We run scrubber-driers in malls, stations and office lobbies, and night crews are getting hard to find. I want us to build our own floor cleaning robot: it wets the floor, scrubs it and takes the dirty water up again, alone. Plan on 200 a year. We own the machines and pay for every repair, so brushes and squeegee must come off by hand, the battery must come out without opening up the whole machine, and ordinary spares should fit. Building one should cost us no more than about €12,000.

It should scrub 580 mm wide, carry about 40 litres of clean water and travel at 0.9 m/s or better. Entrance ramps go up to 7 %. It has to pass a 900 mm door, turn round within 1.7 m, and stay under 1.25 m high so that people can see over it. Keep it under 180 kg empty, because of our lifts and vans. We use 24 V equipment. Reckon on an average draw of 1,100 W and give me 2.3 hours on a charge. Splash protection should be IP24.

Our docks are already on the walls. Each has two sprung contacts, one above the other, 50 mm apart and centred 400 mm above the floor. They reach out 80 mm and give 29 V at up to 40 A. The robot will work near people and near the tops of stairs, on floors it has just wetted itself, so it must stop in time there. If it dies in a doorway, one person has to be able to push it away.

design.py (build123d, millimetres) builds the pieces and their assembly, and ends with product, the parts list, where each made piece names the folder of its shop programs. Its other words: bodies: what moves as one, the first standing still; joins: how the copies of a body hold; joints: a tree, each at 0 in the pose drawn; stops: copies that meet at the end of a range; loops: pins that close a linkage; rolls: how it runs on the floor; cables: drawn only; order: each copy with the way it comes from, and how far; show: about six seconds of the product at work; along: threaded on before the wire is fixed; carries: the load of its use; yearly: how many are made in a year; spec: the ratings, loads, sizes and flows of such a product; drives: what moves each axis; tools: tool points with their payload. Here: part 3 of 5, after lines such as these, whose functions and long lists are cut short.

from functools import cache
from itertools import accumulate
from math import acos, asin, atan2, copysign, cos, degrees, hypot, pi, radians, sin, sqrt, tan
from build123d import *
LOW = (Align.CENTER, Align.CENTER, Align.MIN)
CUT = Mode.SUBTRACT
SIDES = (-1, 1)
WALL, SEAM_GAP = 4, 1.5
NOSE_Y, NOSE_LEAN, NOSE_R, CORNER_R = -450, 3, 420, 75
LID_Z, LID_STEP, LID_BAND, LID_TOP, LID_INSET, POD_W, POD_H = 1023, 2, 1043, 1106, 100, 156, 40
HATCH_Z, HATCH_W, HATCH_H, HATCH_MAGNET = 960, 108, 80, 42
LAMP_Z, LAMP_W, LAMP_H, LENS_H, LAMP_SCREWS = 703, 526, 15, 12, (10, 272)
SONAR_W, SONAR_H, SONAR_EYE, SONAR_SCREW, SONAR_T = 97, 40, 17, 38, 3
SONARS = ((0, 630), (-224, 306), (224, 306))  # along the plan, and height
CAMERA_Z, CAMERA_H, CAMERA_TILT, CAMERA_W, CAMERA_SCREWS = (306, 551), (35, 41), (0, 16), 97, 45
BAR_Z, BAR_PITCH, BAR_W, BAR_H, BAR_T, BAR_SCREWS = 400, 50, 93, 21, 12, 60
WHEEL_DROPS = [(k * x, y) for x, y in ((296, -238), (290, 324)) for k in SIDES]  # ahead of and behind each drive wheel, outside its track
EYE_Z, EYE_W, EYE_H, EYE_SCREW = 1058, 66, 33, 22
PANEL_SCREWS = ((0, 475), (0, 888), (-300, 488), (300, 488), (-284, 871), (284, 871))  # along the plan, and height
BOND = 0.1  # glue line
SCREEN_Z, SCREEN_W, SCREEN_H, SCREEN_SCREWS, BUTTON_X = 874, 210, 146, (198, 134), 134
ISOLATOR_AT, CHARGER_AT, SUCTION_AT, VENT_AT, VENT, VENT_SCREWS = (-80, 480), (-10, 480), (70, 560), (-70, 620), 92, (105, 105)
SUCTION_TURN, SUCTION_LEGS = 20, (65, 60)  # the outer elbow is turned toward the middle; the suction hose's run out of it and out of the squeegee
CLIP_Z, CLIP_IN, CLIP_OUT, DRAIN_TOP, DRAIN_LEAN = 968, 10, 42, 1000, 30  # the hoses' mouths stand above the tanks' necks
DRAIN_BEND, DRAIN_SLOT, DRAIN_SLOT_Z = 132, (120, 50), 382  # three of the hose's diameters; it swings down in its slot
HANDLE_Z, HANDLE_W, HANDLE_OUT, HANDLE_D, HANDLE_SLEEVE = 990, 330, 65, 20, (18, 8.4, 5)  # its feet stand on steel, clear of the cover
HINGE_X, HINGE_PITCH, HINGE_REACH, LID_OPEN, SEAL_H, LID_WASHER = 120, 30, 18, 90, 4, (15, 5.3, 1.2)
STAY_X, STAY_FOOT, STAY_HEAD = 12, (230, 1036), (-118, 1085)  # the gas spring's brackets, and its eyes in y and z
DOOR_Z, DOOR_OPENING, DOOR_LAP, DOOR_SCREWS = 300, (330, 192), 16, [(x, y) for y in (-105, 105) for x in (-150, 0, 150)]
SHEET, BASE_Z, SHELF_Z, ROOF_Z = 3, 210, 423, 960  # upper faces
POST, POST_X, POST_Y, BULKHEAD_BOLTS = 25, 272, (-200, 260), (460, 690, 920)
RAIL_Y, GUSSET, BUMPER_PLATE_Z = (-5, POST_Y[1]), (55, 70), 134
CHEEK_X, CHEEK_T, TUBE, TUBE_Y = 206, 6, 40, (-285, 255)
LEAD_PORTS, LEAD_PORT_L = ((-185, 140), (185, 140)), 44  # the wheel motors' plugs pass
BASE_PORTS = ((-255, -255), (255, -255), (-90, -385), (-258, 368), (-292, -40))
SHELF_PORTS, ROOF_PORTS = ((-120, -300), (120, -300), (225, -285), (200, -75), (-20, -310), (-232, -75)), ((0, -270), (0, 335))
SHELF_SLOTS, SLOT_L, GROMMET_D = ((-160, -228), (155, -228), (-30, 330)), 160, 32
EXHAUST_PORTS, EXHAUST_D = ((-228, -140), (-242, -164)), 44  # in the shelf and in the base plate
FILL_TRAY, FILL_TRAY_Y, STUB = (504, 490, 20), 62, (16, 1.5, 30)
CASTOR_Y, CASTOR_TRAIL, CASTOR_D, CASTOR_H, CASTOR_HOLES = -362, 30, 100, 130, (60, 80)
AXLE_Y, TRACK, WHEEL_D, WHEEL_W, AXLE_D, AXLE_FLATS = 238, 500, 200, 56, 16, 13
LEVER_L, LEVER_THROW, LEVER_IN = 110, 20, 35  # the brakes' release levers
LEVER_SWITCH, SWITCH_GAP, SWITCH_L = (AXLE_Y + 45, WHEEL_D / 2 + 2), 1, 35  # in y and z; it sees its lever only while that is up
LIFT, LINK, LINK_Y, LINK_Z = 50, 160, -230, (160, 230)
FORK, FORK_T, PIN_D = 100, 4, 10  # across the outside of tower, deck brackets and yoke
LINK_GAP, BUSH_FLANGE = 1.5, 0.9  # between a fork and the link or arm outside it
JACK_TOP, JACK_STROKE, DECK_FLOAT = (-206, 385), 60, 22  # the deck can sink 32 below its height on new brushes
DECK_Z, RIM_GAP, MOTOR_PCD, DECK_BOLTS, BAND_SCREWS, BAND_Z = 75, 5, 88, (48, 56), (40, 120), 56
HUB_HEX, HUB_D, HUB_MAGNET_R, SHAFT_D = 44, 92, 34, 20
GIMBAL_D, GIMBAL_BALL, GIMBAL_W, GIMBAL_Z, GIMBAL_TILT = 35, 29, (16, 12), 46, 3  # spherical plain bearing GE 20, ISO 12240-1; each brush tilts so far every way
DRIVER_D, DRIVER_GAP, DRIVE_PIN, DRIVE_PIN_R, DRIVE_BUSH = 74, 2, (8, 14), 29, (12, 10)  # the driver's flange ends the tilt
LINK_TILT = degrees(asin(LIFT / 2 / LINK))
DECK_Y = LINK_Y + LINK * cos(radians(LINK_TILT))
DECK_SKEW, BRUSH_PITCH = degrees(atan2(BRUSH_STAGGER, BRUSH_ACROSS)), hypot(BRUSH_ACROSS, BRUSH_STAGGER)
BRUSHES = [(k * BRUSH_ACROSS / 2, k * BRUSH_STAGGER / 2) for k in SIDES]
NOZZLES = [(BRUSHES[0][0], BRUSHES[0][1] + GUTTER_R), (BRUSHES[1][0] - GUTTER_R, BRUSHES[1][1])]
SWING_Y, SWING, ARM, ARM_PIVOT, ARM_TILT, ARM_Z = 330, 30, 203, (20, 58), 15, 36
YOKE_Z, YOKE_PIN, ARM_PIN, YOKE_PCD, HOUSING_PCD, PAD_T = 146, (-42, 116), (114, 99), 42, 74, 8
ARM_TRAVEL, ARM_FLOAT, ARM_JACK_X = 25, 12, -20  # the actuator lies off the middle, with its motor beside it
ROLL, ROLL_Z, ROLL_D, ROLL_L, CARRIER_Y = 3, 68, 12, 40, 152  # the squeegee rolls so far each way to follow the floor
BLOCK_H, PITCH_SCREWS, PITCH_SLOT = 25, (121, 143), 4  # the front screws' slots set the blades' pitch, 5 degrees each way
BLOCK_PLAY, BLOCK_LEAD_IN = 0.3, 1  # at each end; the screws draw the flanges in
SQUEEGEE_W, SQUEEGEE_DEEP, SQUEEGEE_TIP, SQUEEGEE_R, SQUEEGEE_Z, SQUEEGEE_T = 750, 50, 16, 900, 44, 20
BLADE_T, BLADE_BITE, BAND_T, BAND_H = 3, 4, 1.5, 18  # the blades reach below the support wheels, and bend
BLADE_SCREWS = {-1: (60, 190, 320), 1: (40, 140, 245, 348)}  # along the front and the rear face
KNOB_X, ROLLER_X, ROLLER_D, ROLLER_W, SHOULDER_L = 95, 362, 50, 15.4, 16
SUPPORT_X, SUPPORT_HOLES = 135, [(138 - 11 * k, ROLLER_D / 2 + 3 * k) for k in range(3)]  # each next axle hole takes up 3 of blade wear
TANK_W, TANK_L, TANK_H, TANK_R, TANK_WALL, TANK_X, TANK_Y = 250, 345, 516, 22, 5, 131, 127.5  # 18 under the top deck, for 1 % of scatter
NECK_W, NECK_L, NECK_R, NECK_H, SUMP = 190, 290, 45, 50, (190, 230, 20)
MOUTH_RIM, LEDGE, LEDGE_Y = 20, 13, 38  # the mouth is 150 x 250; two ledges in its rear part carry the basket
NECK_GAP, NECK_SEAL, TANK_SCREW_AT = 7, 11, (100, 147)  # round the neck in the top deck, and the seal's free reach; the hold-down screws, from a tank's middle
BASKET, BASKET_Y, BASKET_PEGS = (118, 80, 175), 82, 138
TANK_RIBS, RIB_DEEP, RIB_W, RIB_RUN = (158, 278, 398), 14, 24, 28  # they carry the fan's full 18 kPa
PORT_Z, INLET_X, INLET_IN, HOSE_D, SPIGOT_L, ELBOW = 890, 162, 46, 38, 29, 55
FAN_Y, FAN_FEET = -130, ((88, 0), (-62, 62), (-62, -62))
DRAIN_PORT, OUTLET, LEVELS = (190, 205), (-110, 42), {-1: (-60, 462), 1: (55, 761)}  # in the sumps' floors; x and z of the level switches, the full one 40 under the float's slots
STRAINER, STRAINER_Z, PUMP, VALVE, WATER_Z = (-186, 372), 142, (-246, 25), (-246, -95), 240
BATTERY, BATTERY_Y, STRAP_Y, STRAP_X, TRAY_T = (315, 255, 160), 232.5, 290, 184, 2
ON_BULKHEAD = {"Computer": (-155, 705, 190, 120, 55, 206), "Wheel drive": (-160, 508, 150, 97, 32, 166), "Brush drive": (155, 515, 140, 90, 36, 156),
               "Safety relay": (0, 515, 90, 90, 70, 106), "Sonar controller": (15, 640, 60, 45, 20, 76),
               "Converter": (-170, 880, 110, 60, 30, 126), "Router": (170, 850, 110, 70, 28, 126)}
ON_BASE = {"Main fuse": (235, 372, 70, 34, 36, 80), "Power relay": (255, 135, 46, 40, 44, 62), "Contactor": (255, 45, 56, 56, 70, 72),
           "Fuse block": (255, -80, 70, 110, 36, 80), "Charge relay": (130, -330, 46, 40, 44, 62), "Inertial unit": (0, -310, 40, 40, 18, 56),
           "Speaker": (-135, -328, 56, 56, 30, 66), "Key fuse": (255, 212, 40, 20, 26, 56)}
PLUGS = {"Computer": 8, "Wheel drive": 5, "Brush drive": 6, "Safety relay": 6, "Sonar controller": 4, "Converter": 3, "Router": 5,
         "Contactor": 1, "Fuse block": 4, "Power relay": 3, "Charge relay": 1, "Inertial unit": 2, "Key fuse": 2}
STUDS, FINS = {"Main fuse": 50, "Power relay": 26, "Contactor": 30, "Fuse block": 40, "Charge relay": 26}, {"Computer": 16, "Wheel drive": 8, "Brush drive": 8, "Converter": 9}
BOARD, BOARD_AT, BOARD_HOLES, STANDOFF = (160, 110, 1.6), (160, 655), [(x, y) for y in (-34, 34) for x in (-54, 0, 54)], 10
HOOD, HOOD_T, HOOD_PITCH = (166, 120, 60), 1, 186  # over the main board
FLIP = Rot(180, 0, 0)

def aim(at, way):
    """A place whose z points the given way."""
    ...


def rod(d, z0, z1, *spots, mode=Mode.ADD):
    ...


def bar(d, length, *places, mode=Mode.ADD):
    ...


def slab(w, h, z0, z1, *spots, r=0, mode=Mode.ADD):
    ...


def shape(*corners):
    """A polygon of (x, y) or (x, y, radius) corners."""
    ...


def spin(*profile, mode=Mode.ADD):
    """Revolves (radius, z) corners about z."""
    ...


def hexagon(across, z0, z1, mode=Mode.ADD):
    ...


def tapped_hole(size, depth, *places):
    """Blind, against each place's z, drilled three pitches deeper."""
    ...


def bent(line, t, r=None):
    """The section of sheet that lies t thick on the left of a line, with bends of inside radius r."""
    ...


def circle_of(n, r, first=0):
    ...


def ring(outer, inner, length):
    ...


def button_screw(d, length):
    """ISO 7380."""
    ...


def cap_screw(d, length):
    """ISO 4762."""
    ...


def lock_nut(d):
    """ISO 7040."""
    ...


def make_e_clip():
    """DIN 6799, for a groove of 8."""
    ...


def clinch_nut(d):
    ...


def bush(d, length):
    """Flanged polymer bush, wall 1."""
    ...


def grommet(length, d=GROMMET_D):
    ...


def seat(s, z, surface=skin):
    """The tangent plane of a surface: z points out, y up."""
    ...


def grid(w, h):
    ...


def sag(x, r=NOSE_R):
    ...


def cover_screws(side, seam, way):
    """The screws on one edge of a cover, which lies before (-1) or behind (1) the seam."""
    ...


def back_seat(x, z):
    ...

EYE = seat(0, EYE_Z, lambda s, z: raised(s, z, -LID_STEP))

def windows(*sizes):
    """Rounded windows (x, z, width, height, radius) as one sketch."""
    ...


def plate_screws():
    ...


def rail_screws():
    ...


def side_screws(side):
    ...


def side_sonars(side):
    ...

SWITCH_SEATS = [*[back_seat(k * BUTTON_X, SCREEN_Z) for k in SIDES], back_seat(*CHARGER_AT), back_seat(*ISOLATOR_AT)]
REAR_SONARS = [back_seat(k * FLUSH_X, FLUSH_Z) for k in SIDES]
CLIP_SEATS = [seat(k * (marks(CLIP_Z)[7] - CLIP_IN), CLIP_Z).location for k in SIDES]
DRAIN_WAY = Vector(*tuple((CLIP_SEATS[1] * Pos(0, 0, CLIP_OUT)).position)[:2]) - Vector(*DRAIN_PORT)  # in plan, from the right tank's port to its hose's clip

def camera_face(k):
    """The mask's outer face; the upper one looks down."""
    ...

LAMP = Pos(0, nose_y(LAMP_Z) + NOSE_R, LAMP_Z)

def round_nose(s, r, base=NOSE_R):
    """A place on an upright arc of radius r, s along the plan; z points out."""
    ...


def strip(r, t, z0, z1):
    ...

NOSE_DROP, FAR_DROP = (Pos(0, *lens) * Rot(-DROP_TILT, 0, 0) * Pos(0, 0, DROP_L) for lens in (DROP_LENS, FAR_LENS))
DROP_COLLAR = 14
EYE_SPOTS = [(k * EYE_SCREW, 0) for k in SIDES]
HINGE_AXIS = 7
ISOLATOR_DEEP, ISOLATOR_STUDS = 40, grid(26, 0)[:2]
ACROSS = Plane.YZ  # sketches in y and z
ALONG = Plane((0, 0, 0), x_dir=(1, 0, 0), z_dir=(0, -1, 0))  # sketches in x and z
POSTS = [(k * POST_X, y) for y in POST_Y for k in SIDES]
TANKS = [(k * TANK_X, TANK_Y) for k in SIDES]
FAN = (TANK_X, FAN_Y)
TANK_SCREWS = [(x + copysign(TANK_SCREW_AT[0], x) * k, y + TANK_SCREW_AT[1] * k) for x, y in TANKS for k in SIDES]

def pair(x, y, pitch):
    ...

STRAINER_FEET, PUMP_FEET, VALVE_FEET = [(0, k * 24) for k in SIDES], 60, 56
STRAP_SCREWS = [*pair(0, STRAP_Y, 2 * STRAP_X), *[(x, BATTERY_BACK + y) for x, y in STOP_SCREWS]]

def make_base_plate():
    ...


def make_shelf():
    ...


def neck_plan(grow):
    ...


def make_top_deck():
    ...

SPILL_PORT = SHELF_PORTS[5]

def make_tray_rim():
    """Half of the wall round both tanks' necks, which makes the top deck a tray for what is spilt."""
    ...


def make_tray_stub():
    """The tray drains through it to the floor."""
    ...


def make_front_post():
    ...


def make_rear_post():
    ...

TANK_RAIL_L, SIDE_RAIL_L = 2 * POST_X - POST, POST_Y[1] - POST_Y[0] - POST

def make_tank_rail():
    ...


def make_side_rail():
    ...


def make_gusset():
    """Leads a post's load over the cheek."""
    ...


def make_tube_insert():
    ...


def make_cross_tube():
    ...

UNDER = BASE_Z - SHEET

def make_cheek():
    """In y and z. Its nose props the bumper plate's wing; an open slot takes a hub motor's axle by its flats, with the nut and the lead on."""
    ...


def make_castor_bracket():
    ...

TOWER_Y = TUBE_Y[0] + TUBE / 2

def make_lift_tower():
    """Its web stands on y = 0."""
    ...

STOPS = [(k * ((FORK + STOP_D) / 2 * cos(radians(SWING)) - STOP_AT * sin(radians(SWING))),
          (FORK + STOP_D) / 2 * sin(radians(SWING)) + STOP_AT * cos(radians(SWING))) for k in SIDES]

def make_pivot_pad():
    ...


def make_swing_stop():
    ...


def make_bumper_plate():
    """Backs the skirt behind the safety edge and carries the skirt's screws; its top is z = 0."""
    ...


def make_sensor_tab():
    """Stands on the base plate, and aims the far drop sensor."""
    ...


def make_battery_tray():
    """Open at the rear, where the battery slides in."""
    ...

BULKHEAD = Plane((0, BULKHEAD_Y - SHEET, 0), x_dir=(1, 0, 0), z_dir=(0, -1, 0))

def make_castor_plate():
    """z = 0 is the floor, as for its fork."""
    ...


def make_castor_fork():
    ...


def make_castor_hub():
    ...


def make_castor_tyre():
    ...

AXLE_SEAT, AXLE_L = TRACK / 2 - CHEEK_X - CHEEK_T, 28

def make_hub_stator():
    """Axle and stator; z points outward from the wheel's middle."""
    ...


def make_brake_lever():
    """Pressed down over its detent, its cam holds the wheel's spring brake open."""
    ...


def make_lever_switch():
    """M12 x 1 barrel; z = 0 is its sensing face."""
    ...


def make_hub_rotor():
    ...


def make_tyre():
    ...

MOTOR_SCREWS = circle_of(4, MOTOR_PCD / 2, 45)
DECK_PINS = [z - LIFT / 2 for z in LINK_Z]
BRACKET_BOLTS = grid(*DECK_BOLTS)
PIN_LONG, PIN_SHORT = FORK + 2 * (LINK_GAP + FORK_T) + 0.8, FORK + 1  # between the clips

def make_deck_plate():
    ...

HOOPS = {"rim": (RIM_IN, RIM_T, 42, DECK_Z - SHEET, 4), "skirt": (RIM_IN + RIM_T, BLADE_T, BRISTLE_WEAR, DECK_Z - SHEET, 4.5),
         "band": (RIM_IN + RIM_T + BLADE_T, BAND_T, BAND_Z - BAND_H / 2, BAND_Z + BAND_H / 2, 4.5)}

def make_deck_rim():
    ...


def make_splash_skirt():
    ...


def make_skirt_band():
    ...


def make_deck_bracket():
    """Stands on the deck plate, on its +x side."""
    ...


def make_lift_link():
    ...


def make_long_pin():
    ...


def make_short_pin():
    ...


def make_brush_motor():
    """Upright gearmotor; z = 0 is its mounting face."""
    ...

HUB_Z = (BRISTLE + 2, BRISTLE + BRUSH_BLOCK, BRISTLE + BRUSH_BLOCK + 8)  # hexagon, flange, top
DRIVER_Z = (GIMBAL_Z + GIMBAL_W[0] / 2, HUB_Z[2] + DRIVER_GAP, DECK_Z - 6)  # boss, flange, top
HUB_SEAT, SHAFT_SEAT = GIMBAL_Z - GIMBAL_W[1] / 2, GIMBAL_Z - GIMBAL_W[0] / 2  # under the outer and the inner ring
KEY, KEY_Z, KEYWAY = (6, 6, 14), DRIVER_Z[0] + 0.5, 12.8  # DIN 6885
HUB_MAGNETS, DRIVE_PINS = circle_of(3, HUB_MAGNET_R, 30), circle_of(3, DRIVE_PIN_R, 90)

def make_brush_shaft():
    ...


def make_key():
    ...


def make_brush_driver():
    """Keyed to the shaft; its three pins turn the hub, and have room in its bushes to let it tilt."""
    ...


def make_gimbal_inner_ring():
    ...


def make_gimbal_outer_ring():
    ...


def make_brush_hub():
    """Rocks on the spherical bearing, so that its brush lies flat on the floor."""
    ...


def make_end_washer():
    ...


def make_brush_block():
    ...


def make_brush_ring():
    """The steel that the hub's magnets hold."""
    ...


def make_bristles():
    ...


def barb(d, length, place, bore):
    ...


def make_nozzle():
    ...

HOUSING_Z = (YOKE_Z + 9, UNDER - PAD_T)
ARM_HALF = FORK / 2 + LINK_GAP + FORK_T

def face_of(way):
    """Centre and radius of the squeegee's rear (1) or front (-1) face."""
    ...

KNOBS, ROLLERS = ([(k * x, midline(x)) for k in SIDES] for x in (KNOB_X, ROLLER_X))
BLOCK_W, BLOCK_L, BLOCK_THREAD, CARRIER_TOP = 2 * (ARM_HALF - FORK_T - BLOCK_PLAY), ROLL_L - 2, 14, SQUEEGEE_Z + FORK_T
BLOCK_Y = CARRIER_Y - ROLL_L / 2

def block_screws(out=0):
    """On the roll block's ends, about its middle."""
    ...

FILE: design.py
def make_roll_block():
    """Clamped between the arm's flanges; its bushes carry the roll pin."""
    with BuildPart() as block:
        Box(BLOCK_W, BLOCK_L, BLOCK_H)
        chamfer(block.edges().filter_by(Axis.Z), BLOCK_LEAD_IN)
        bar(ROLL_D + 2, BLOCK_L, aim((0, -BLOCK_L / 2, 0), (0, 1, 0)), mode=CUT)
        tapped_hole(6, BLOCK_THREAD, *block_screws())
    return block.part


def make_squeegee_carrier():
    """The knobs clamp the squeegee in slots that are open to the rear, so that a snagged one pulls free."""
    z, x, root, end, ear = SQUEEGEE_Z, SUPPORT_X, CARRIER_Y + FORK_T + 5, ARM + 20, ARM_HALF - 9.5
    front, rear = SUPPORT_HOLES[-1][0] - 12, SUPPORT_HOLES[0][0] + 12
    with BuildPart() as carrier:
        half = [(ARM_HALF + 9, root, 4), (ARM_HALF + 9, front, 8), (x - 9, front), (x - 9, rear), (KNOB_X + 22, rear + 22, 10), (KNOB_X + 22, end, 10), (26, end, 5), (26, ARM - 26, 20)]
        extrude(Pos(0, 0, z) * shape(*half, *[(-c[0], *c[1:]) for c in half[::-1]]), FORK_T, dir=(0, 0, 1))
        extrude(ACROSS * bent([(CARRIER_Y, ROLL_Z + 16), (CARRIER_Y, z), (root + 3, z)], FORK_T, 5), ear, both=True)
        for k in SIDES:
            line = [(x, ROLLER_D / 2 - 12), (x, CARRIER_TOP), (x - 12, CARRIER_TOP)]
            extrude(ALONG.offset(-(front + rear) / 2) * bent([(k * u, v) for u, v in line[::k]], FORK_T, 5), (rear - front) / 2, both=True)
        rod(9, z, CARRIER_TOP, *KNOBS, mode=CUT)
        slab(9, 40, z, CARRIER_TOP, *[(u, v + 20) for u, v in KNOBS], mode=CUT)
        bar(10, FORK_T, aim((0, CARRIER_Y, ROLL_Z), (0, 1, 0)), mode=CUT)
        bar(6, 2 * x, *[aim((-x, *hole), (1, 0, 0)) for hole in SUPPORT_HOLES], mode=CUT)
    return carrier.part


def blade_screws(way, out=0):
    """Places on a face of the squeegee, z pointing away from the body."""
    y, r = face_of(way)
    z = SQUEEGEE_Z - SQUEEGEE_T / 2
    return [aim((sin(a) * (r + way * out), y + cos(a) * (r + way * out), z), (way * sin(a), way * cos(a), 0))
            for a in sorted(k * s / r for s in BLADE_SCREWS[way] for k in SIDES)]


def make_squeegee_body():
    low = SQUEEGEE_Z - SQUEEGEE_T
    with BuildPart() as body:
        with BuildSketch(Plane.XY.offset(low)):
            for way in (1, -1):
                with Locations((0, face_of(way)[0])):
                    Circle(face_of(way)[1], mode=Mode.ADD if way > 0 else CUT)
            with Locations((0, ARM)):
                Rectangle(SQUEEGEE_W, 300, mode=Mode.INTERSECT)
        extrude(amount=SQUEEGEE_T)
        rod(36, low, SQUEEGEE_Z, (0, ARM), mode=CUT)
        rod(8, low, SQUEEGEE_Z, *KNOBS, mode=CUT)
        rod(6, low, SQUEEGEE_Z, *ROLLERS, mode=CUT)
        tapped_hole(4, 10, *blade_screws(-1, 1), *blade_screws(1, 1))
    return body.part


def curved_strip(way, out, t, z0, z1):
    y, r = face_of(way)
    angle = degrees(asin(SQUEEGEE_W / 2 / r))
    near = r + out if way > 0 else r - out - t
    revolve(Pos(0, y, 0) * Rot(0, 0, 90 - angle) * Plane.XZ.location * strip(near, t, z0, z1), Axis((0, y, 0), (0, 0, 1)), 2 * angle)
    bar(4.5, 8, *blade_screws(way, -1), mode=CUT)


BAND_SPAN = (SQUEEGEE_Z - (SQUEEGEE_T + BAND_H) / 2, SQUEEGEE_Z - (SQUEEGEE_T - BAND_H) / 2)
NOTCHES, NOTCH = range(-315, 316, 90), (6, 10)


def make_front_blade():
    """Its notches let the water in."""
    y, r = face_of(-1)
    with BuildPart() as blade:
        curved_strip(-1, 0, BLADE_T, -BLADE_BITE, SQUEEGEE_Z)
        with Locations(*[Pos(0, y, 0) * Rot(0, 0, degrees(s / r)) * Pos(0, r, -BLADE_BITE) for s in NOTCHES]):
            Box(NOTCH[0], 12, NOTCH[1], align=LOW, mode=CUT)
    return blade.part


def make_rear_blade():
    with BuildPart() as blade:
        curved_strip(1, 0, BLADE_T, -BLADE_BITE, SQUEEGEE_Z)
    return blade.part


def make_front_band():
    with BuildPart() as band:
        curved_strip(-1, BLADE_T, BAND_T, *BAND_SPAN)
    return band.part


def make_rear_band():
    with BuildPart() as band:
        curved_strip(1, BLADE_T, BAND_T, *BAND_SPAN)
    return band.part


SUCTION_SPIGOT = [(17.4, -15), (17.9, -14.5), (17.9, 0), (22, 0), (22, 4), (HOSE_D / 2, 4), (HOSE_D / 2, 38), (HOSE_D / 2 - 1, 40)]


def make_suction_spigot():
    """For a 38 mm cuff."""
    with BuildPart() as spigot:
        spin((15, -15), *SUCTION_SPIGOT, (15, 40))
    return spigot.part


def make_roller():
    with BuildPart() as roller:
        spin((4.1, 0), (ROLLER_D / 2 - 2, 0), (ROLLER_D / 2, 2), (ROLLER_D / 2, ROLLER_W - 2), (ROLLER_D / 2 - 2, ROLLER_W), (4.1, ROLLER_W))
    return roller.part


def shoulder_screw(d, length):
    """ISO 7379, z = 0 at the shoulder."""
    size, tip, head, high = {8: (6, 11, 13, 5.5), 12: (10, 16, 18, 9)}[d]
    with BuildPart() as screw:
        spin((0, -tip), (size / 2, -tip), (size / 2, 0), (d / 2, 0), (d / 2, length), (head / 2, length), (head / 2, length + high), (0, length + high))
        hexagon(d / 2, length + high * 0.4, length + high, mode=CUT)
    return screw.part


def make_knob():
    with BuildPart() as knob:
        spin((0, -20), (4, -20), (4, 0), (9, 0), (9, 12), (20, 15), (20, 26, 3), (0, 26))
        rod(12, 11, 26, *circle_of(6, 22), mode=CUT)
    return knob.part


MOUNT_H = 20


def make_fan_mount():
    """With an M6 stud on z = 0 and a tapped far end."""
    with BuildPart() as mount:
        rod(20, 0, MOUNT_H)
        rod(6, -10, 0)
        rod(6, MOUNT_H - 9, MOUNT_H, mode=CUT)
    return mount.part


# ================================================================ Tanks, vacuum and water
def tank_body(inset):
    """The outside, or with inset the inside; z = 0 is the floor that stands on the shelf."""
    section = lambda z, deep: Pos(0, 0, z) * windows((0, 0, TANK_W - 2 * (inset + deep), TANK_L - 2 * (inset + deep), TANK_R + 6 - inset - deep))
    half = RIB_W / 2 + inset * tan(atan2(RIB_DEEP, RIB_RUN) / 2)
    waist = [(z + dz, deep) for z in TANK_RIBS for dz, deep in ((-half - RIB_RUN, 0), (-half, RIB_DEEP), (half, RIB_DEEP), (half + RIB_RUN, 0))]
    with BuildPart() as body:
        loft([section(z, deep) for z, deep in [(inset, 0), *waist, (TANK_H - inset, 0)]], ruled=True)
        fillet(body.edges().group_by(Axis.Z)[0] + body.edges().group_by(Axis.Z)[-1], 14 - inset)
        slab(SUMP[0] - 2 * inset, SUMP[1] - 2 * inset, inset - SUMP[2], inset, r=TANK_R - inset)
        extrude(Pos(0, 0, TANK_H - inset) * neck_plan(-inset), NECK_H)
        for z, r in ((inset - SUMP[2], 7 - inset), (TANK_H + NECK_H - inset, 7 - inset)):
            fillet(body.edges().filter_by_position(Axis.Z, z - 0.01, z + 0.01), r)
        for z, w, length in ((inset, *SUMP[:2]), (TANK_H - inset, NECK_W, NECK_L)):
            fillet([e for e in body.edges().filter_by_position(Axis.Z, z - 0.01, z + 0.01) if abs((e @ 0.5).X) < w / 2 + 1 and abs((e @ 0.5).Y) < length / 2 + 1], 1 + inset)
    return body.part


def tank_ports(side):
    """(place, diameter) of the holes in the clean (-1) and the recovery tank (1); each drains from its lowest point."""
    wall = lambda x, z, way: aim((x - side * TANK_X, way * TANK_L / 2, z - SHELF_Z), (0, way, 0))
    floor = lambda x, y: aim((x - side * TANK_X, y - TANK_Y, -SUMP[2]), (0, 0, -1))
    ports = {"drain": (floor(side * DRAIN_PORT[0], DRAIN_PORT[1]), HOSE_D), "level": (wall(*LEVELS[side], -1), 24)}
    if side > 0:
        pegs = {f"peg {n}": (Pos(*spot, TANK_H + NECK_H), 5) for n, spot in enumerate(pair(0, BASKET_Y, BASKET_PEGS), 1)}
        return {**ports, "inlet": (wall(INLET_X, PORT_Z, 1), HOSE_D), "air": (wall(TANK_X, PORT_Z, -1), HOSE_D), **pegs}
    return {**ports, "outlet": (floor(*OUTLET), 24), "vent": (aim((0, NECK_L / 2, TANK_H + NECK_H - 13), (0, 1, 0)), 4)}


def mouth():
    x, y = NECK_W / 2 - MOUTH_RIM, NECK_L / 2 - MOUTH_RIM
    half = [(x, -y, NECK_R - MOUTH_RIM), (x, LEDGE_Y - LEDGE, 10), (x - LEDGE, LEDGE_Y, 10), (x - LEDGE, y, 10)]
    return shape(*half, *[(-u, v, r) for u, v, r in half[::-1]])


def tank(side):
    with BuildPart() as piece:
        add(tank_body(0))
        add(tank_body(TANK_WALL), mode=CUT)
        extrude(Pos(0, 0, TANK_H) * mouth(), NECK_H, dir=(0, 0, 1), mode=CUT)
        for place, d in tank_ports(side).values():
            bar(d, TANK_WALL + 1.5, place * Pos(0, 0, -TANK_WALL - 1), mode=CUT)
    return piece.part


def make_clean_tank():
    return tank(-1)


def make_recovery_tank():
    return tank(1)


HOSE_END = [(18.8, 0), (26, 0), (26, 4), (HOSE_D / 2 + 0.75, 4), (HOSE_D / 2 + 0.75, SPIGOT_L - 4), (HOSE_D / 2 - 1, SPIGOT_L)]
CLAMP_SEAT = (HOSE_D / 2, 4, 22)  # behind the barb: radius, from, to
TANK_SPIGOT, DRAIN_SPIGOT = [(17.8, -31), (18.8, -30), *HOSE_END], [(18.3, -TANK_WALL), (18.8, 0.5 - TANK_WALL), *HOSE_END]
INLET_SPIGOT = [(17.8, -INLET_IN), (18.8, 1 - INLET_IN), *HOSE_END]
OUTLET_BOSS = [(11.3, -TANK_WALL), (11.8, 0.5 - TANK_WALL), (11.8, 0), (19, 0), (19, 17), (18, 18)]
SPIGOT_GROOVE = (18.2, -16, -13)  # radius, from, to
G_HALF = 20.955  # G1/2, sealed with PTFE tape


def spigot(outside, *grooves):
    with BuildPart() as piece:
        spin((15, outside[0][1]), *outside, (15, SPIGOT_L))
        for r, z0, z1 in grooves:
            spin((r, z0), (21, z0), (21, z1), (r, z1), mode=CUT)
    return piece.part


def make_tank_spigot():
    """Spin-welded into a tank's wall, or pressed into the rear cover and held between two cuffs; for 38 mm cuffs."""
    return spigot(TANK_SPIGOT, CLAMP_SEAT, SPIGOT_GROOVE)


def make_inlet_spigot():
    """Spin-welded; it ends just short of the basket's window."""
    return spigot(INLET_SPIGOT, CLAMP_SEAT)


def make_drain_spigot():
    """Spin-welded into the sump, flush with its floor."""
    return spigot(DRAIN_SPIGOT, CLAMP_SEAT)


def make_outlet_boss():
    with BuildPart() as boss:
        spin((6, -TANK_WALL), *OUTLET_BOSS, (G_HALF / 2, 18), (G_HALF / 2, 6), (9.6, 6), (9.6, 2), (6, 2))
    return boss.part


def make_hose_tail():
    """G1/2; z = 0 is the shoulder of its thread."""
    with BuildPart() as tail:
        rod(G_HALF, -10, 0)
        hexagon(24, 0, 8)
        barb(10, 20, Pos(0, 0, 8), 7)
        rod(7, -10, 8, mode=CUT)
    return tail.part

def make_level_switch():
    """G1/2; its probe reaches through the boss into the tank."""
    with BuildPart() as switch:
        spin((0, -38), (5, -33), (5, -10), (G_HALF / 2, -10), (G_HALF / 2, 0), (6, 0), (6, 16), (0, 16))
        hexagon(24, 0, 8)
    return switch.part


COVER_T, COVER_SKIRT, COVER_DRAFT, COVER_GRIP = 6, 16, 5, (120, 26, 15)


def cover_body(grow, skirt=COVER_SKIRT):
    """The inside, or with grow the outside; z = 0 lies on the gasket. The ridge across it is its grip and its stiffener."""
    length, w, h = COVER_GRIP
    ridge = lambda z, out: Pos(0, 0, z) * windows((0, 0, length + 2 * out, w + 2 * out, 11 + out))
    with BuildPart() as body:
        loft([Pos(0, 0, -z) * neck_plan(2.5 + grow + z * tan(radians(COVER_DRAFT))) for z in (skirt, -grow)], ruled=True)
        fillet(body.edges().group_by(Axis.Z)[-1], 3 + grow)
        loft([ridge(grow, 0.9 * grow + 2), ridge(h + grow, 0.9 * grow)], ruled=True)  # its flanks draw a tenth thinner
        fillet(body.edges().group_by(Axis.Z)[-1], 4 + grow)
        fillet([e for e in body.edges().filter_by_position(Axis.Z, grow - 0.01, grow + 0.01) if abs((e @ 0.5).Y) < w and abs((e @ 0.5).X) < length / 2 + 10], COVER_T + 2 - grow)
    return body.part


def make_tank_cover():
    with BuildPart() as cover:
        add(cover_body(COVER_T))
        add(cover_body(0), mode=CUT)
    return cover.part


FOAM_T = 8


def make_cover_gasket():
    """Drawn free; the vacuum draws the cover down on it by a quarter."""
    with BuildPart() as gasket:
        extrude(neck_plan(-7) - neck_plan(2 - MOUTH_RIM), FOAM_T)
    return gasket.part


def make_neck_seal():
    """On the edge of the top deck's opening, drawn free. It presses on the neck from the side, whatever the tank's height."""
    with BuildPart() as seal:
        for lip, z0, z1 in ((2, -SHEET - 5, -SHEET), (0, -SHEET, 0), (4, 0, 5)):
            extrude(Pos(0, 0, z0) * (neck_plan(NECK_GAP + lip) - neck_plan(NECK_GAP - NECK_SEAL)), z1 - z0)
    return seal.part


TANK_SCREW_L, TANK_SCREW_PAD = 38, 7


def make_tank_screw():
    """Set down on the tank's corner from above, and locked; it takes up 6 each way."""
    with BuildPart() as screw:
        spin((0, 0), (7, 0), (8, 1), (8, TANK_SCREW_PAD), (3, TANK_SCREW_PAD), (3, TANK_SCREW_L), (0, TANK_SCREW_L))
        hexagon(3, TANK_SCREW_L - 4, TANK_SCREW_L, mode=CUT)
    return screw.part


CUFF_L = 22
SNAP_CUFF = [(18.9, CUFF_L), (18.9, 6.9), (18.35, 5.9), (18.35, 5.1), (18.9, 4.1), (18.9, 0), (20.3, 0), (20.3, CUFF_L)]  # its bead lies in the spigot's groove


def slit_cuff():
    """Eight fingers, 1.4 thick, which spring 0.45 each: about 30 N pulls the cuff off."""
    with PolarLocations(20, 8):
        Box(6, 1.5, CUFF_L - 3, align=LOW, mode=CUT)


def make_debris_basket():
    """Hangs on the mouth's ledges, z = 0, and lifts straight out by its bar. The jet enters by its window and strikes the closed wall ahead."""
    (w, length, deep), wall, lug = BASKET, 1.5, 2.5
    with BuildPart() as basket:
        slab(w, length, -deep, lug, r=8)
        slab(BASKET_PEGS + 10, length - 20, 0, lug, r=4)
        slab(w - 2 * wall, length - 2 * wall, wall - deep, lug, r=8 - wall, mode=CUT)
        slab(w - wall, 10, lug - 8, lug)
        rod(4, -TANK_WALL, 0, *pair(0, 0, BASKET_PEGS))
        extrude(ALONG * windows((INLET_X - TANK_X, PORT_Z - SHELF_Z - TANK_H - NECK_H, HOSE_D + 2, HOSE_D + 12, 18)), -length, mode=CUT)
        for low in (8, 62):
            slab(w + 2, 3, low - deep, low + 46 - deep, *[(0, 7 * k) for k in range(-4, 5)], mode=CUT)
        slab(3, length - 20, -deep, wall - deep, *[(7 * k, 0) for k in range(-7, 8)], mode=CUT)
    return basket.part


def make_float_cage():
    """The cage hangs plumb, toward +y, from an elbow, in sight under the tank's mouth."""
    reach = 72
    cage = aim((0, -24, reach), (0, 1, 0))
    with BuildPart() as float_cage:
        spin(*SNAP_CUFF, (21, CUFF_L + 2), (21, reach - 12), (18.9, reach - 12))
        slit_cuff()
        bar(60, 120, cage)
        bar(56, 116, cage * Pos(0, 0, 2), mode=CUT)
        rod(37.8, CUFF_L, reach - 7, mode=CUT)
        with Locations(cage * Pos(0, 0, 84)):
            with PolarLocations(30, 12):
                Box(8, 6, 58, mode=CUT)
    return float_cage.part


def hose(r, *corners):
    """A rubber hose that starts along z, and turns at corners in y and z."""
    with BuildLine(ACROSS, mode=Mode.PRIVATE) as path:
        FilletPolyline((0, 0), *corners, radius=r)
    with BuildSketch(mode=Mode.PRIVATE) as wall:
        Circle(HOSE_D / 2 + 3)
        Circle(HOSE_D / 2 - 1, mode=CUT)  # stretched over its spigot
    sweep(wall.sketch, path=path.line)


def make_hose_elbow():
    with BuildPart() as cuff:
        hose(26, (0, ELBOW - 4), (ELBOW, ELBOW - 4))
    return cuff.part


DRAIN_Z, JOINER_COLLAR = SHELF_Z - SUMP[2] - ELBOW, 4


def make_hose_joiner():
    """z = 0 is the face of its collar toward the elbow."""
    r = HOSE_D / 2
    half = [(r + 3, 0), (r, 0), (r, 18), (r + 0.75, 18), (r + 0.75, 21), (r - 1, 25), (15, 25)]
    with BuildPart() as joiner:
        spin(*[(x, -z) for x, z in half[::-1]], *[(x, JOINER_COLLAR + z) for x, z in half])
    return joiner.part


def make_drain_hose():
    """As it is stowed: level from the sump's elbow, and in one wide bend through the rear cover up to its clip. Unclipped, it reaches a floor drain."""
    run = DRAIN_WAY.length - ELBOW - JOINER_COLLAR
    foot, clip = Vector(0, run + DRAIN_LEAN), Vector(CLIP_Z - DRAIN_Z, run)
    way = (clip - foot).normalized()
    end = clip + way * (DRAIN_TOP - CLIP_Z)
    with BuildPart() as drain:
        hose(DRAIN_BEND, (foot.X, foot.Y), (end.X, end.Y))
        bar(HOSE_D + 12, 22, aim((0, end.X - 4 * way.X, end.Y - 4 * way.Y), (0, way.X, way.Y)))  # the cap
    return drain.part


def make_hose_clip():
    """Built in its seat on the rear cover."""
    with BuildPart() as clip:
        slab(16, 16, 2 * BOND, 10, r=2)
        slab(HOSE_D + 14, 16, 10, CLIP_OUT + 10, r=2)
        bar(HOSE_D + 6.4, 40, aim((0, -20, CLIP_OUT), (0, 1, 0)), mode=CUT)
        slab(HOSE_D + 3, 20, CLIP_OUT, CLIP_OUT + 12, mode=CUT)  # the hose squeezes through
        rod(3.3, 0, 4, mode=CUT)
        rod(8, 4, CLIP_OUT, mode=CUT)
    return clip.part


FAN_H, HORN_Z = 188, 128


def make_vacuum_motor():
    """Tangential by-pass fan, standing on its foot; the inlet is on top and the horn toward -x."""
    with BuildPart() as fan:
        spin((0, 0), (46, 0), (46, 92), (72, 100), (72, 156, 8), (26, 160), (HOSE_D / 2, 162), (HOSE_D / 2, FAN_H), (16, FAN_H), (16, 140), (0, 140))
        for x, y in FAN_FEET:
            with BuildSketch():
                SlotCenterPoint((x / 2, y / 2), (x, y), 22)
            extrude(amount=4)
        rod(6.6, 0, 4, *FAN_FEET, mode=CUT)
        bar(40, 50, aim((-55, 0, HORN_Z), (-1, 0, 0)))
        bar(34, 105, aim((0, 0, HORN_Z), (-1, 0, 0)), mode=CUT)
        with Locations((0, 0, 40)):
            with PolarLocations(46, 12):
                Box(4, 8, 44, mode=CUT)
    return fan.part


SILENCER_L = 228


def make_silencer():
    with BuildPart() as can:
        spin((19.95, 0), (22, 0), (22, 24), (38, 32), (38, SILENCER_L, 6), (HOSE_D / 2, SILENCER_L), (HOSE_D / 2, SILENCER_L + 25), (16, SILENCER_L + 25),
             (16, SILENCER_L - 4), (28, SILENCER_L - 4), (28, 36), (19.95, 28))
    return can.part


def make_hose_clamp():
    with BuildPart() as clamp:
        rod(HOSE_D + 7.6, 0, 9)
        slab(10, 20, -2, 11, (-HOSE_D / 2 - 8, 0), r=2)
        rod(HOSE_D + 6, -2, 11, mode=CUT)
    return clamp.part


TAP_BALL, TAP_ELBOW, TAP_SEAT = -22, -50, 26


def make_tap_body():
    """G1/2 angle ball valve; z = 0 is the shoulder of its thread, the stem points to -x and the hose tail to -y."""
    with BuildPart() as body:
        rod(G_HALF, 0, 10)
        hexagon(26, TAP_ELBOW - 10, 0)
        barb(10, 22, aim((0, -12, TAP_ELBOW), (0, -1, 0)), 7)
        rod(8, TAP_ELBOW - 4, 10, mode=CUT)
        bar(7, 14, aim((0, 0, TAP_ELBOW), (0, -1, 0)), mode=CUT)
        bar(16.1, 30, aim((9, 0, TAP_BALL), (-1, 0, 0)), mode=CUT)
        bar(19.1, 2.2, aim((-6.9, 0, TAP_BALL), (-1, 0, 0)), mode=CUT)
    return body.part


def make_tap_handle():
    with BuildPart() as plug:
        bar(16, 28, aim((8.9, 0, TAP_BALL), (-1, 0, 0)))
        bar(19, 2, aim((-7, 0, TAP_BALL), (-1, 0, 0)))
        rod(8, TAP_BALL - 10, TAP_BALL + 10, mode=CUT)
        slab(6, 14, TAP_BALL - 34, TAP_BALL + 9, (-21, 0), r=2)
    return plug.part


PORT_H = WATER_Z - BASE_Z


def feet(pitch, y=0):
    slab(pitch + 14, 18, 0, 3, (0, y), r=4)
    rod(4.5, 0, 3, *pair(0, y, pitch), mode=CUT)


def make_strainer():
    """Hangs under the base plate from z = 0; its bowl unscrews to the rear, below the cover's edge, and the tap screws into its side."""
    z = STRAINER_Z - UNDER
    axis, side = aim((0, -18, z), (0, 1, 0)), aim((-TAP_SEAT, 0, z), (1, 0, 0))
    with BuildPart() as strainer:
        slab(18, 62, -9, 0, r=6)
        rod(26, z, 0)
        bar(42, 36, axis)
        bar(36, 58, axis)
        bar(42, 14, axis * Pos(0, 0, 44))
        with Locations(axis * Pos(0, 0, 44)):
            with PolarLocations(23, 8):
                Cylinder(4, 14, align=LOW, mode=CUT)
        bar(30, TAP_SEAT, side)
        barb(10, 24, Pos(), 7)
        bar(30, 50, axis * Pos(0, 0, 4), mode=CUT)
        bar(G_HALF, 10.5, side, mode=CUT)
        bar(12, TAP_SEAT, side, mode=CUT)
        rod(7, z, 0, mode=CUT)
        rod(4, -7, 0, *STRAINER_FEET, mode=CUT)
    return strainer.part


def make_pump():
    with BuildPart() as pump:
        slab(44, 76, 0, 52, r=8)
        rod(42, 52, 118)
        feet(PUMP_FEET)
        for k in SIDES:
            barb(10, 18, aim((0, k * 38, PORT_H), (0, k, 0)), 7)
        bar(7, 76, aim((0, -38, PORT_H), (0, 1, 0)), mode=CUT)
    return pump.part


VALVE_OUTLETS = pair(0, -22, 18)


def make_solenoid_valve():
    with BuildPart() as valve:
        slab(36, 64, 0, 42, r=4)
        slab(30, 32, 42, 80, (0, 12), r=6)
        feet(VALVE_FEET)
        barb(10, 18, aim((0, 32, PORT_H), (0, 1, 0)), 7)
        bar(7, 54, aim((0, 32, PORT_H), (0, -1, 0)), mode=CUT)
        bar(7, 24, aim((-12, -22, PORT_H), (1, 0, 0)), mode=CUT)
        for x, y in VALVE_OUTLETS:
            barb(6.5, 16, Pos(x, y, 42), 4)
        rod(4, PORT_H, 42, *VALVE_OUTLETS, mode=CUT)
    return valve.part


# ================================================================ Electrics
BATTERY_SOCKET = Plane((30, BATTERY[1] / 2 + 12, 94), x_dir=(0, 1, 0), z_dir=(1, 0, 0))  # its mouth, on the face behind the door
PLUG, PLUG_IN, PLUG_L = (18, 42), 20, 55


def make_battery():
    """Sealed; its poles and its data line lie in one touch-proof socket."""
    with BuildPart() as battery:
        slab(*BATTERY[:2], 0, BATTERY[2], r=12)
        slab(110, 22, BATTERY[2] - 10, BATTERY[2], (0, -10), r=8, mode=CUT)
        extrude(BATTERY_SOCKET * shape(*[(i * (PLUG[0] / 2 + 3), j * (PLUG[1] / 2 + 3)) for i, j in ((-1, -1), (1, -1), (1, 1), (-1, 1))]), -70)
        extrude(BATTERY_SOCKET * windows((0, 0, *PLUG, 3)), -PLUG_IN, mode=CUT)
    return battery.part


def make_battery_plug():
    with BuildPart() as plug:
        slab(PLUG[0] + 0.06, PLUG[1], -PLUG_IN, 0, r=3)  # the grip of its sprung contacts
        slab(PLUG[0] + 4, PLUG[1] + 6, 0, PLUG_L, r=3)
    return plug.part


def make_terminal_boot():
    """Stretched over a stud; it covers the lugs."""
    with BuildPart() as boot:
        spin((3.85, 0), (9, 0), (9, 10), (6, 15), (3.85, 15))
    return boot.part


def plug_spots(name):
    _, _, w, length, *_ = {**ON_BULKHEAD, **ON_BASE}[name]
    return [((k + 0.5) * w / PLUGS[name] - w / 2, -length / 2 - 3) for k in range(PLUGS[name])]


def unit(name):
    """A bought box on two feet: cooling fins on top, a row of keyed plugs on its lower edge, or studs for cable lugs."""
    _, _, w, length, h, pitch = {**ON_BULKHEAD, **ON_BASE}[name]
    with BuildPart() as box:
        slab(w, length, 0, h, r=4)
        feet(pitch)
        if name in FINS:
            slab(w / FINS[name] / 2, length, h - 7, h, *[((k + 0.5) * w / FINS[name] - w / 2, 0) for k in range(FINS[name])], mode=CUT)
        if name in PLUGS:
            slab(w / PLUGS[name] - 5, 8, 5, 17, *plug_spots(name))
        if name in STUDS:
            rod(8, h, h + 10, *pair(0, 0, STUDS[name]))
        if name == "Speaker":
            spin((0, h - 8), (8, h - 8), (24, h), (0, h), mode=CUT)
    return box.part


def make_main_board():
    with BuildPart() as board:
        slab(*BOARD[:2], 0, BOARD[2], r=3)
        rod(3.2, 0, BOARD[2], *BOARD_HOLES, mode=CUT)
    return board.part


def make_board_hood():
    """Shuts the main board in against the bulkhead; it is open only below, where the leads hang out."""
    (w, h, deep), foot = HOOD, HOOD_PITCH / 2 + 5
    with BuildPart() as hood:
        extrude(ALONG * bent([(-foot, 0), (-w / 2, 0), (-w / 2, deep), (w / 2, deep), (w / 2, 0), (foot, 0)], HOOD_T), h / 2, both=True)
        extrude(ACROSS * bent([(0, deep), (h / 2 + 2, deep), (h / 2 + 2, 0.5)], HOOD_T), w / 2 - 2, both=True)
        rod(4.5, 0, HOOD_T, *pair(0, 0, HOOD_PITCH), mode=CUT)
    return hood.part


def make_standoff():
    with BuildPart() as standoff:
        hexagon(5.5, 0, STANDOFF)
        rod(3, -5, 0)
        rod(3, STANDOFF - 6.5, STANDOFF, mode=CUT)
    return standoff.part


# ================================================================ Places
def spots(base, points, z=0, flip=False):
    return [base * Pos(x, y, z) * (FLIP if flip else Pos()) for x, y in points]


def crosswise(x, y, z, side=1):
    """z along the width, x downward."""
    return Plane((x, y, z), x_dir=(0, 0, -1), z_dir=(side, 0, 0)).location


def jack(start, end, x=0):
    """The places of an actuator's two eyes, and its length."""
    a, b = Vector(x, *start), Vector(x, *end)
    return [Plane(p, x_dir=(1, 0, 0), z_dir=b - a).location for p in (a, b)] + [(b - a).length]


def cuff(spigot, out, leg):
    """The place of a cuff so far out on a spigot, with its leg toward a way."""
    way = Plane(spigot).z_dir
    return Plane(spigot.position + way * out, x_dir=Vector(leg).cross(way), z_dir=way).location


def on_arm(y, z):
    return tuple((RAISED * Pos(0, y, z)).position)[1:]


BASE, SHELF, ROOF, WALL_PLATE = Pos(0, 0, BASE_Z), Pos(0, 0, SHELF_Z), Pos(0, 0, ROOF_Z), BULKHEAD.location
CASTOR = Pos(0, CASTOR_Y, 0)
CASTOR_WHEEL = aim((CASTOR_TRAIL, CASTOR_Y, CASTOR_D / 2), (0, 1, 0))
WHEELS = [Plane((k * TRACK / 2, AXLE_Y, WHEEL_D / 2), x_dir=(0, 1, 0), z_dir=(k, 0, 0)).location for k in SIDES]
LEVER_SWITCHES = [crosswise(k * (TRACK / 2 - LEVER_IN - SWITCH_GAP), *LEVER_SWITCH, k) for k in SIDES]
DECK = Pos(0, DECK_Y, LIFT)
HOOP_PLACES = [DECK * Rot(0, 0, DECK_SKEW + turn) for turn in (0, 180)]
BAND_SCREW_PLACES = [p * aim((x, k * sum(HOOPS["band"][:2]), BAND_Z), (0, k, 0)) for p in HOOP_PLACES for x in BAND_SCREWS for k in SIDES]
DISCS = spots(DECK, BRUSHES)
FRAME_PINS, LINK_PINS = [(LINK_Y, z) for z in LINK_Z], [(DECK_Y, z + LIFT) for z in DECK_PINS]
LINKS = [(k, a, b) for a, b in zip(FRAME_PINS, LINK_PINS) for k in SIDES]
LINK_X = [k * (FORK / 2 + LINK_GAP + FORK_T / 2) for k, _, _ in LINKS]
DECK_JACK = jack(JACK_TOP, LINK_PINS[1])
DECK_STROKE = hypot(DECK_Y - JACK_TOP[0], JACK_TOP[1] - DECK_PINS[1]) - DECK_JACK[2]
SWIVEL = Pos(0, SWING_Y, 0)
RAISED = SWIVEL * Pos(0, *ARM_PIVOT) * Rot(ARM_TILT, 0, 0) * Pos(0, *ARM_PIVOT).inverse()
ARM_AXIS, YOKE_EYE, ARM_EYE = (SWING_Y + ARM_PIVOT[0], ARM_PIVOT[1]), (SWING_Y + YOKE_PIN[0], YOKE_PIN[1]), on_arm(*ARM_PIN)
ARM_JACK = jack(YOKE_EYE, ARM_EYE, ARM_JACK_X)
BLOCK, ROLL_PIN = RAISED * Pos(0, BLOCK_Y, ROLL_Z), RAISED * aim((0, CARRIER_Y, ROLL_Z), (0, -1, 0))
ROLL_BUSHES = [BLOCK * aim((0, k * (BLOCK_L / 2 + BUSH_FLANGE), 0), (0, -k, 0)) for k in SIDES]
ARM_STROKE = hypot(ARM_PIN[0] - YOKE_PIN[0], ARM_PIN[1] - YOKE_PIN[1]) - ARM_JACK[2]
LONG_PINS, SHORT_PINS = [*FRAME_PINS, *LINK_PINS, ARM_AXIS, ARM_EYE], [JACK_TOP, YOKE_EYE]
CLIPS = [crosswise(k * (span / 2 + 0.05), *p, k) for span, pins in ((PIN_LONG, LONG_PINS), (PIN_SHORT, SHORT_PINS)) for p in pins for k in SIDES]
BUSHES = [crosswise(k * (FORK / 2 + LINK_GAP - BUSH_FLANGE), *p, k) for k, a, b in LINKS for p in (a, b)] + [crosswise(k * (FORK / 2 + LINK_GAP - BUSH_FLANGE), *ARM_AXIS, k) for k in SIDES]
ROLLER_PLACES = [*spots(RAISED, ROLLERS, SQUEEGEE_Z), *[RAISED * aim((k * SUPPORT_X, *SUPPORT_HOLES[0]), (k, 0, 0)) for k in SIDES]]
BLADE_SCREW_PLACES = [RAISED * p for way in SIDES for p in blade_screws(way, BLADE_T + BAND_T)]
TANK_PLACES = spots(SHELF, TANKS)
FAN_PLACE = SHELF * Pos(*FAN, MOUNT_H)
SILENCER = FAN_PLACE * crosswise(-80, 0, HORN_Z, -1)
tank_port = lambda side, name: TANK_PLACES[side > 0] * tank_ports(side)[name][0]
SPIGOTS = [tank_port(1, "inlet"), tank_port(1, "air"), back_seat(*SUCTION_AT)]
BOSSES = [tank_port(-1, "outlet"), *[tank_port(k, "level") for k in SIDES]]
BOSS_MOUTHS = [p * Pos(0, 0, OUTLET_BOSS[-1][1]) for p in BOSSES]
DRAINS = [cuff(tank_port(k, "drain"), 4, (k * DRAIN_WAY.X, DRAIN_WAY.Y, 0)) for k in SIDES]
ELBOWS = [*[cuff(p, 4, (0, 0, -1)) for p in SPIGOTS[:2]], cuff(SPIGOTS[2], 4, (-tan(radians(SUCTION_TURN)), 0, -1)),
          cuff(SPIGOTS[2] * FLIP, WALL, (0, 0, 1)), cuff(SILENCER, SILENCER_L, (0, 0, -1)), *DRAINS]
ELBOW_ENDS = [p * Pos(0, ELBOW, ELBOW - 4) * Rot(-90, 0, 0) for p in ELBOWS]
JOINERS = ELBOW_ENDS[-2:]
CLAMPS = [SILENCER * Pos(0, 0, 7), *[p * Pos(0, 0, 5) * Rot(0, 0, 90) for p in ELBOWS[:-2]],
          *[p * Pos(0, 0, z) * Rot(0, 0, 90 - 90 * k) for places, z in ((DRAINS, 5), (JOINERS, -14), (JOINERS, JOINER_COLLAR + 5)) for k, p in zip(SIDES, places)]]
TAP_PLACE = Plane((STRAINER[0] - TAP_SEAT, STRAINER[1], STRAINER_Z), x_dir=(0, -1, 0), z_dir=(1, 0, 0)).location
BATTERY_PLACE = BASE * Pos(0, BATTERY_Y, TRAY_T)
PLUG_PLACE = BATTERY_PLACE * BATTERY_SOCKET.location
UNITS = {**{name: WALL_PLATE * Pos(*size[:2]) for name, size in ON_BULKHEAD.items()}, **{name: BASE * Pos(*size[:2]) for name, size in ON_BASE.items()}}
UNIT_SCREWS = [[base * Pos(*p, 3) for x, y, *_, pitch in units.values() for p in pair(x, y, pitch)] for base, units in ((WALL_PLATE, ON_BULKHEAD), (BASE, ON_BASE))]
BOARD_PLACE = WALL_PLATE * Pos(*BOARD_AT, STANDOFF)
GROMMETS = [*spots(BASE, BASE_PORTS), *spots(SHELF, SHELF_PORTS), *spots(ROOF, ROOF_PORTS)]
STUD_FEET = {**{name: spots(UNITS[name], pair(0, 0, pitch), ON_BASE[name][4]) for name, pitch in STUDS.items()}, "Isolator": spots(SWITCH_SEATS[3], ISOLATOR_STUDS, -ISOLATOR_DEEP, True)}
DROPS = [NOSE_DROP, *spots(BASE, WHEEL_DROPS), FAR_DROP]
SENSOR_NUTS = [NOSE_DROP * Pos(0, 0, -DROP_COLLAR) * FLIP, *[p * Pos(0, 0, -SHEET) * FLIP for p in DROPS[1:]], *[crosswise(k * CHEEK_X, *LEVER_SWITCH, -k) for k in SIDES]]
FLUSH_SONARS = [*side_sonars(-1), *side_sonars(1), *REAR_SONARS]
SONAR_SEATS = [seat(s, z).location for s, z in SONARS]
CAMERA_SEATS = [seat(0, z).location for z in CAMERA_Z]
CAMERA_FACES = [p * camera_face(k) for k, p in enumerate(CAMERA_SEATS)]
BAR_SEAT, HATCH_SEAT = seat(0, BAR_Z).location, seat(0, HATCH_Z).location
PANEL_SEATS = [seat(s, z).location for s, z in PANEL_SCREWS]
SONAR_SCREWS = [p * Pos(k * SONAR_SCREW) for p in SONAR_SEATS for k in SIDES]
LENS_SCREWS = [LAMP * round_nose(k * s, NOSE_R + 1) for k in SIDES for s in LAMP_SCREWS]
LAMP_HALVES = [LAMP * Rot(0, 180, 0), LAMP]
COVER_SCREWS = [[p for side in SIDES for p in cover_screws(side, 2, -1)], [p for side in SIDES for p in cover_screws(side, 5, 1)],
                *[side_screws(side) for side in SIDES]]  # front, rear, left, right
HINGES = [back_seat(k * HINGE_X, LID_Z - 1.5) for k in SIDES]
HINGE_SCREWS = [[p * Pos(j * HINGE_PITCH / 2, way * HINGE_REACH, 3) for p in HINGES for j in SIDES] for way in SIDES]
SCREEN = back_seat(0, SCREEN_Z)
DOOR, VENT_SEAT, HANDLE = back_seat(0, DOOR_Z), back_seat(*VENT_AT), back_seat(0, HANDLE_Z) * Pos(0, 0, HANDLE_SLEEVE[2] - WALL - BOND / 2)
WALL_INSERTS = {"sonars": [p * Pos(k * SONAR_SCREW, 0, -sag(SONAR_SCREW)) for p in SONAR_SEATS for k in SIDES], "plate": plate_screws(), "rail": rail_screws(),
                "screen": spots(SCREEN, grid(*SCREEN_SCREWS)), "clips": CLIP_SEATS, "door": spots(DOOR, DOOR_SCREWS), "vent": spots(VENT_SEAT, grid(*VENT_SCREWS)),
                "eye": spots(EYE.location, EYE_SPOTS, -sag(EYE_SCREW))}
LID_AXIS = Axis((HINGES[0] * Pos(0, 0, HINGE_AXIS)).position, (-1, 0, 0))
STAY = jack(STAY_FOOT, STAY_HEAD)
STAY_EYES = [Pos(STAY_X - SHOULDER_L / 2) * p for p in STAY[:2]]
STAY_OPEN = (Vertex(0, *STAY_HEAD).rotate(LID_AXIS, LID_OPEN).center() - Vector(0, *STAY_FOOT)).length
RAIL_Z = SHELF_Z - SHEET - POST / 2

if __name__ == "__main__":
    cap, button, nut = map(cache, (cap_screw, button_screw, lock_nut))
    copies = lambda piece, places: [place * piece for place in places]
    cheek, tube, link, clip, washer = make_cheek(), make_cross_tube(), make_lift_link(), make_e_clip(), make_end_washer()
    assembly = Compound(children=[
        BASE * make_base_plate(),  # Base plate-1
        *copies(cheek, [ACROSS.offset(x).location for x in (-CHEEK_X - CHEEK_T, CHEEK_X)]),  # Cheek
        *copies(tube, [ACROSS.location * Pos(y, UNDER - TUBE / 2, -CHEEK_X) for y in TUBE_Y]),  # Cross tube
        Pos(0, CASTOR_Y, CASTOR_H) * make_castor_bracket(),  # Castor bracket-1
        Pos(0, TOWER_Y, 0) * make_lift_tower(),  # Lift tower-1
        Pos(0, SWING_Y, UNDER - PAD_T) * make_pivot_pad(),  # Pivot pad-1
        *copies(make_swing_stop(), spots(SWIVEL, STOPS, UNDER - PAD_T, True)),  # Swing stop
        Pos(0, 0, BUMPER_PLATE_Z) * make_bumper_plate(),  # Bumper plate-1
        BASE * make_sensor_tab(),  # Sensor tab-1
        BASE * Pos(0, BATTERY_Y) * make_battery_tray(),  # Battery tray-1
        *copies(make_front_post(), spots(BASE, POSTS[:2])),  # Front post
        *copies(make_rear_post(), spots(BASE, POSTS[2:])),  # Rear post
        *copies(make_gusset(), [Plane((x - copysign(POST / 2, x), y, BASE_Z), x_dir=(-x, 0, 0), z_dir=(0, x, 0)).location * Pos(0, 0, -SHEET / 2) for x, y in POSTS]),  # Gusset
        *copies(make_side_rail(), [ALONG.location * Pos(k * POST_X, RAIL_Z, POST / 2 - POST_Y[1]) for k in SIDES]),  # Side rail
        *copies(make_tank_rail(), [ACROSS.location * Pos(y, RAIL_Z, -TANK_RAIL_L / 2) for y in RAIL_Y]),  # Tank rail
        SHELF * make_shelf(),  # Shelf-1
        *copies(clinch_nut(6), [*spots(BASE, STRAP_SCREWS, -SHEET, True), *spots(SHELF * Pos(*FAN), FAN_FEET, -SHEET, True), *spots(ROOF, TANK_SCREWS, -SHEET, True)]),  # Clinch nut
        *copies(make_tube_insert(), spots(ROOF, POSTS, -SHEET)),  # Tube insert
        ROOF * make_top_deck(),  # Top deck-1
        *copies(make_tray_rim(), [ROOF * Pos(0, FILL_TRAY_Y) * Rot(0, 0, turn) for turn in (0, 180)]),  # Tray rim
        ROOF * Pos(*SPILL_PORT, -SHEET) * FLIP * make_tray_stub(),  # Tray stub-1
        *copies(button(8, 16), spots(ROOF, POSTS)),  # Top deck screw
        *copies(grommet(GROMMET_D), GROMMETS),  # Grommet
        *copies(grommet(SLOT_L), spots(SHELF, SHELF_SLOTS)),  # Slot grommet
        *copies(grommet(LEAD_PORT_L), [p * Rot(0, 0, 90) for p in spots(BASE, LEAD_PORTS)]),  # Lead grommet
        *copies(grommet(EXHAUST_D, EXHAUST_D), [level * Pos(*p) for level, p in zip((SHELF, BASE), EXHAUST_PORTS)]),  # Exhaust grommet
        CASTOR * make_castor_plate(),  # Castor plate-1
        CASTOR * make_castor_fork(),  # Castor fork-1
        CASTOR_WHEEL * make_castor_hub(),  # Castor hub-1
        CASTOR_WHEEL * make_castor_tyre(),  # Castor tyre-1
        *copies(cap(8, 20), spots(CASTOR, grid(*CASTOR_HOLES), CASTOR_H - 4, True)),  # Castor screw
        *copies(nut(8), spots(CASTOR, grid(*CASTOR_HOLES), CASTOR_H + FORK_T)),  # Castor nut
        *copies(make_hub_stator(), WHEELS),  # Hub stator
        *copies(make_hub_rotor(), WHEELS),  # Hub rotor
        *copies(make_brake_lever(), WHEELS),  # Brake lever
        *copies(make_lever_switch(), LEVER_SWITCHES),  # Lever switch
        *copies(make_tyre(), WHEELS),  # Tyre
        *copies(nut(16), [p * Pos(0, 0, -AXLE_SEAT - CHEEK_T) * FLIP for p in WHEELS]),  # Axle nut
        DECK * Pos(0, 0, DECK_Z) * make_deck_plate(),  # Deck plate-1
        *copies(make_deck_rim(), HOOP_PLACES),  # Deck rim
        *copies(make_splash_skirt(), HOOP_PLACES),  # Splash skirt
        *copies(make_skirt_band(), HOOP_PLACES),  # Skirt band

        *copies(button(4, 8), BAND_SCREW_PLACES),  # Band screw
        *copies(make_deck_bracket(), [DECK * Pos(0, 0, DECK_Z) * Rot(0, 0, turn) for turn in (0, 180)]),  # Deck bracket
        *copies(cap(8, 20), spots(DECK, BRACKET_BOLTS, DECK_Z + FORK_T)),  # Bracket screw
        *copies(nut(8), spots(DECK, BRACKET_BOLTS, DECK_Z - SHEET, True)),  # Bracket nut
        *copies(make_nozzle(), spots(DECK, NOZZLES, DECK_Z)),  # Nozzle
        *copies(make_brush_motor(), spots(DECK, BRUSHES, DECK_Z)),  # Brush motor
        *copies(make_brush_shaft(), DISCS),  # Brush shaft
        *copies(cap(6, 12), [p for disc in DISCS for p in spots(disc, MOTOR_SCREWS, DECK_Z - SHEET, True)]),  # Motor screw
        *copies(make_key(), [p * Pos(SHAFT_D / 2 - 0.5, 0, KEY_Z) for p in DISCS]),  # Key
        *copies(make_brush_driver(), DISCS),  # Brush driver
        *copies(ring(DRIVE_PIN[0], 0, DRIVE_PIN[1]), [p for disc in DISCS for p in spots(disc, DRIVE_PINS, DRIVER_Z[2] - DRIVE_PIN[1])]),  # Drive pin
        *copies(make_gimbal_inner_ring(), spots(DECK, BRUSHES, GIMBAL_Z)),  # Gimbal inner ring
        *copies(make_gimbal_outer_ring(), spots(DECK, BRUSHES, GIMBAL_Z)),  # Gimbal outer ring
        *copies(ring(*DRIVE_BUSH, HUB_Z[2] - HUB_Z[1]), [p for disc in DISCS for p in spots(disc, DRIVE_PINS, HUB_Z[1])]),  # Drive bush
        *copies(make_brush_hub(), DISCS),  # Brush hub
        *copies(ring(12, 0, 5), [p for disc in DISCS for p in spots(disc, HUB_MAGNETS, HUB_Z[1])]),  # Hub magnet
        *copies(washer, [*spots(DECK, BRUSHES, SHAFT_SEAT, True), SWIVEL * Pos(0, 0, HOUSING_Z[1])]),  # End washer
        *copies(button(8, 16), [*spots(DECK, BRUSHES, SHAFT_SEAT - 3, True), SWIVEL * Pos(0, 0, HOUSING_Z[1] + 3)]),  # End screw
        *copies(make_brush_block(), DISCS),  # Brush block
        *copies(make_brush_ring(), DISCS),  # Brush ring
        *copies(make_bristles(), DISCS),  # Bristles
        *copies(link, [ACROSS.offset(x - FORK_T / 2).location * Pos((a[0] + b[0]) / 2, (a[1] + b[1]) / 2) * Rot(0, 0, LINK_TILT) for x, (_, a, b) in zip(LINK_X, LINKS)]),  # Lift link
        *copies(bush(PIN_D, FORK_T), BUSHES),  # Bush
        *copies(make_long_pin(), [crosswise(0, *p) for p in LONG_PINS]),  # Long pin
        *copies(make_short_pin(), [crosswise(0, *p) for p in SHORT_PINS]),  # Short pin
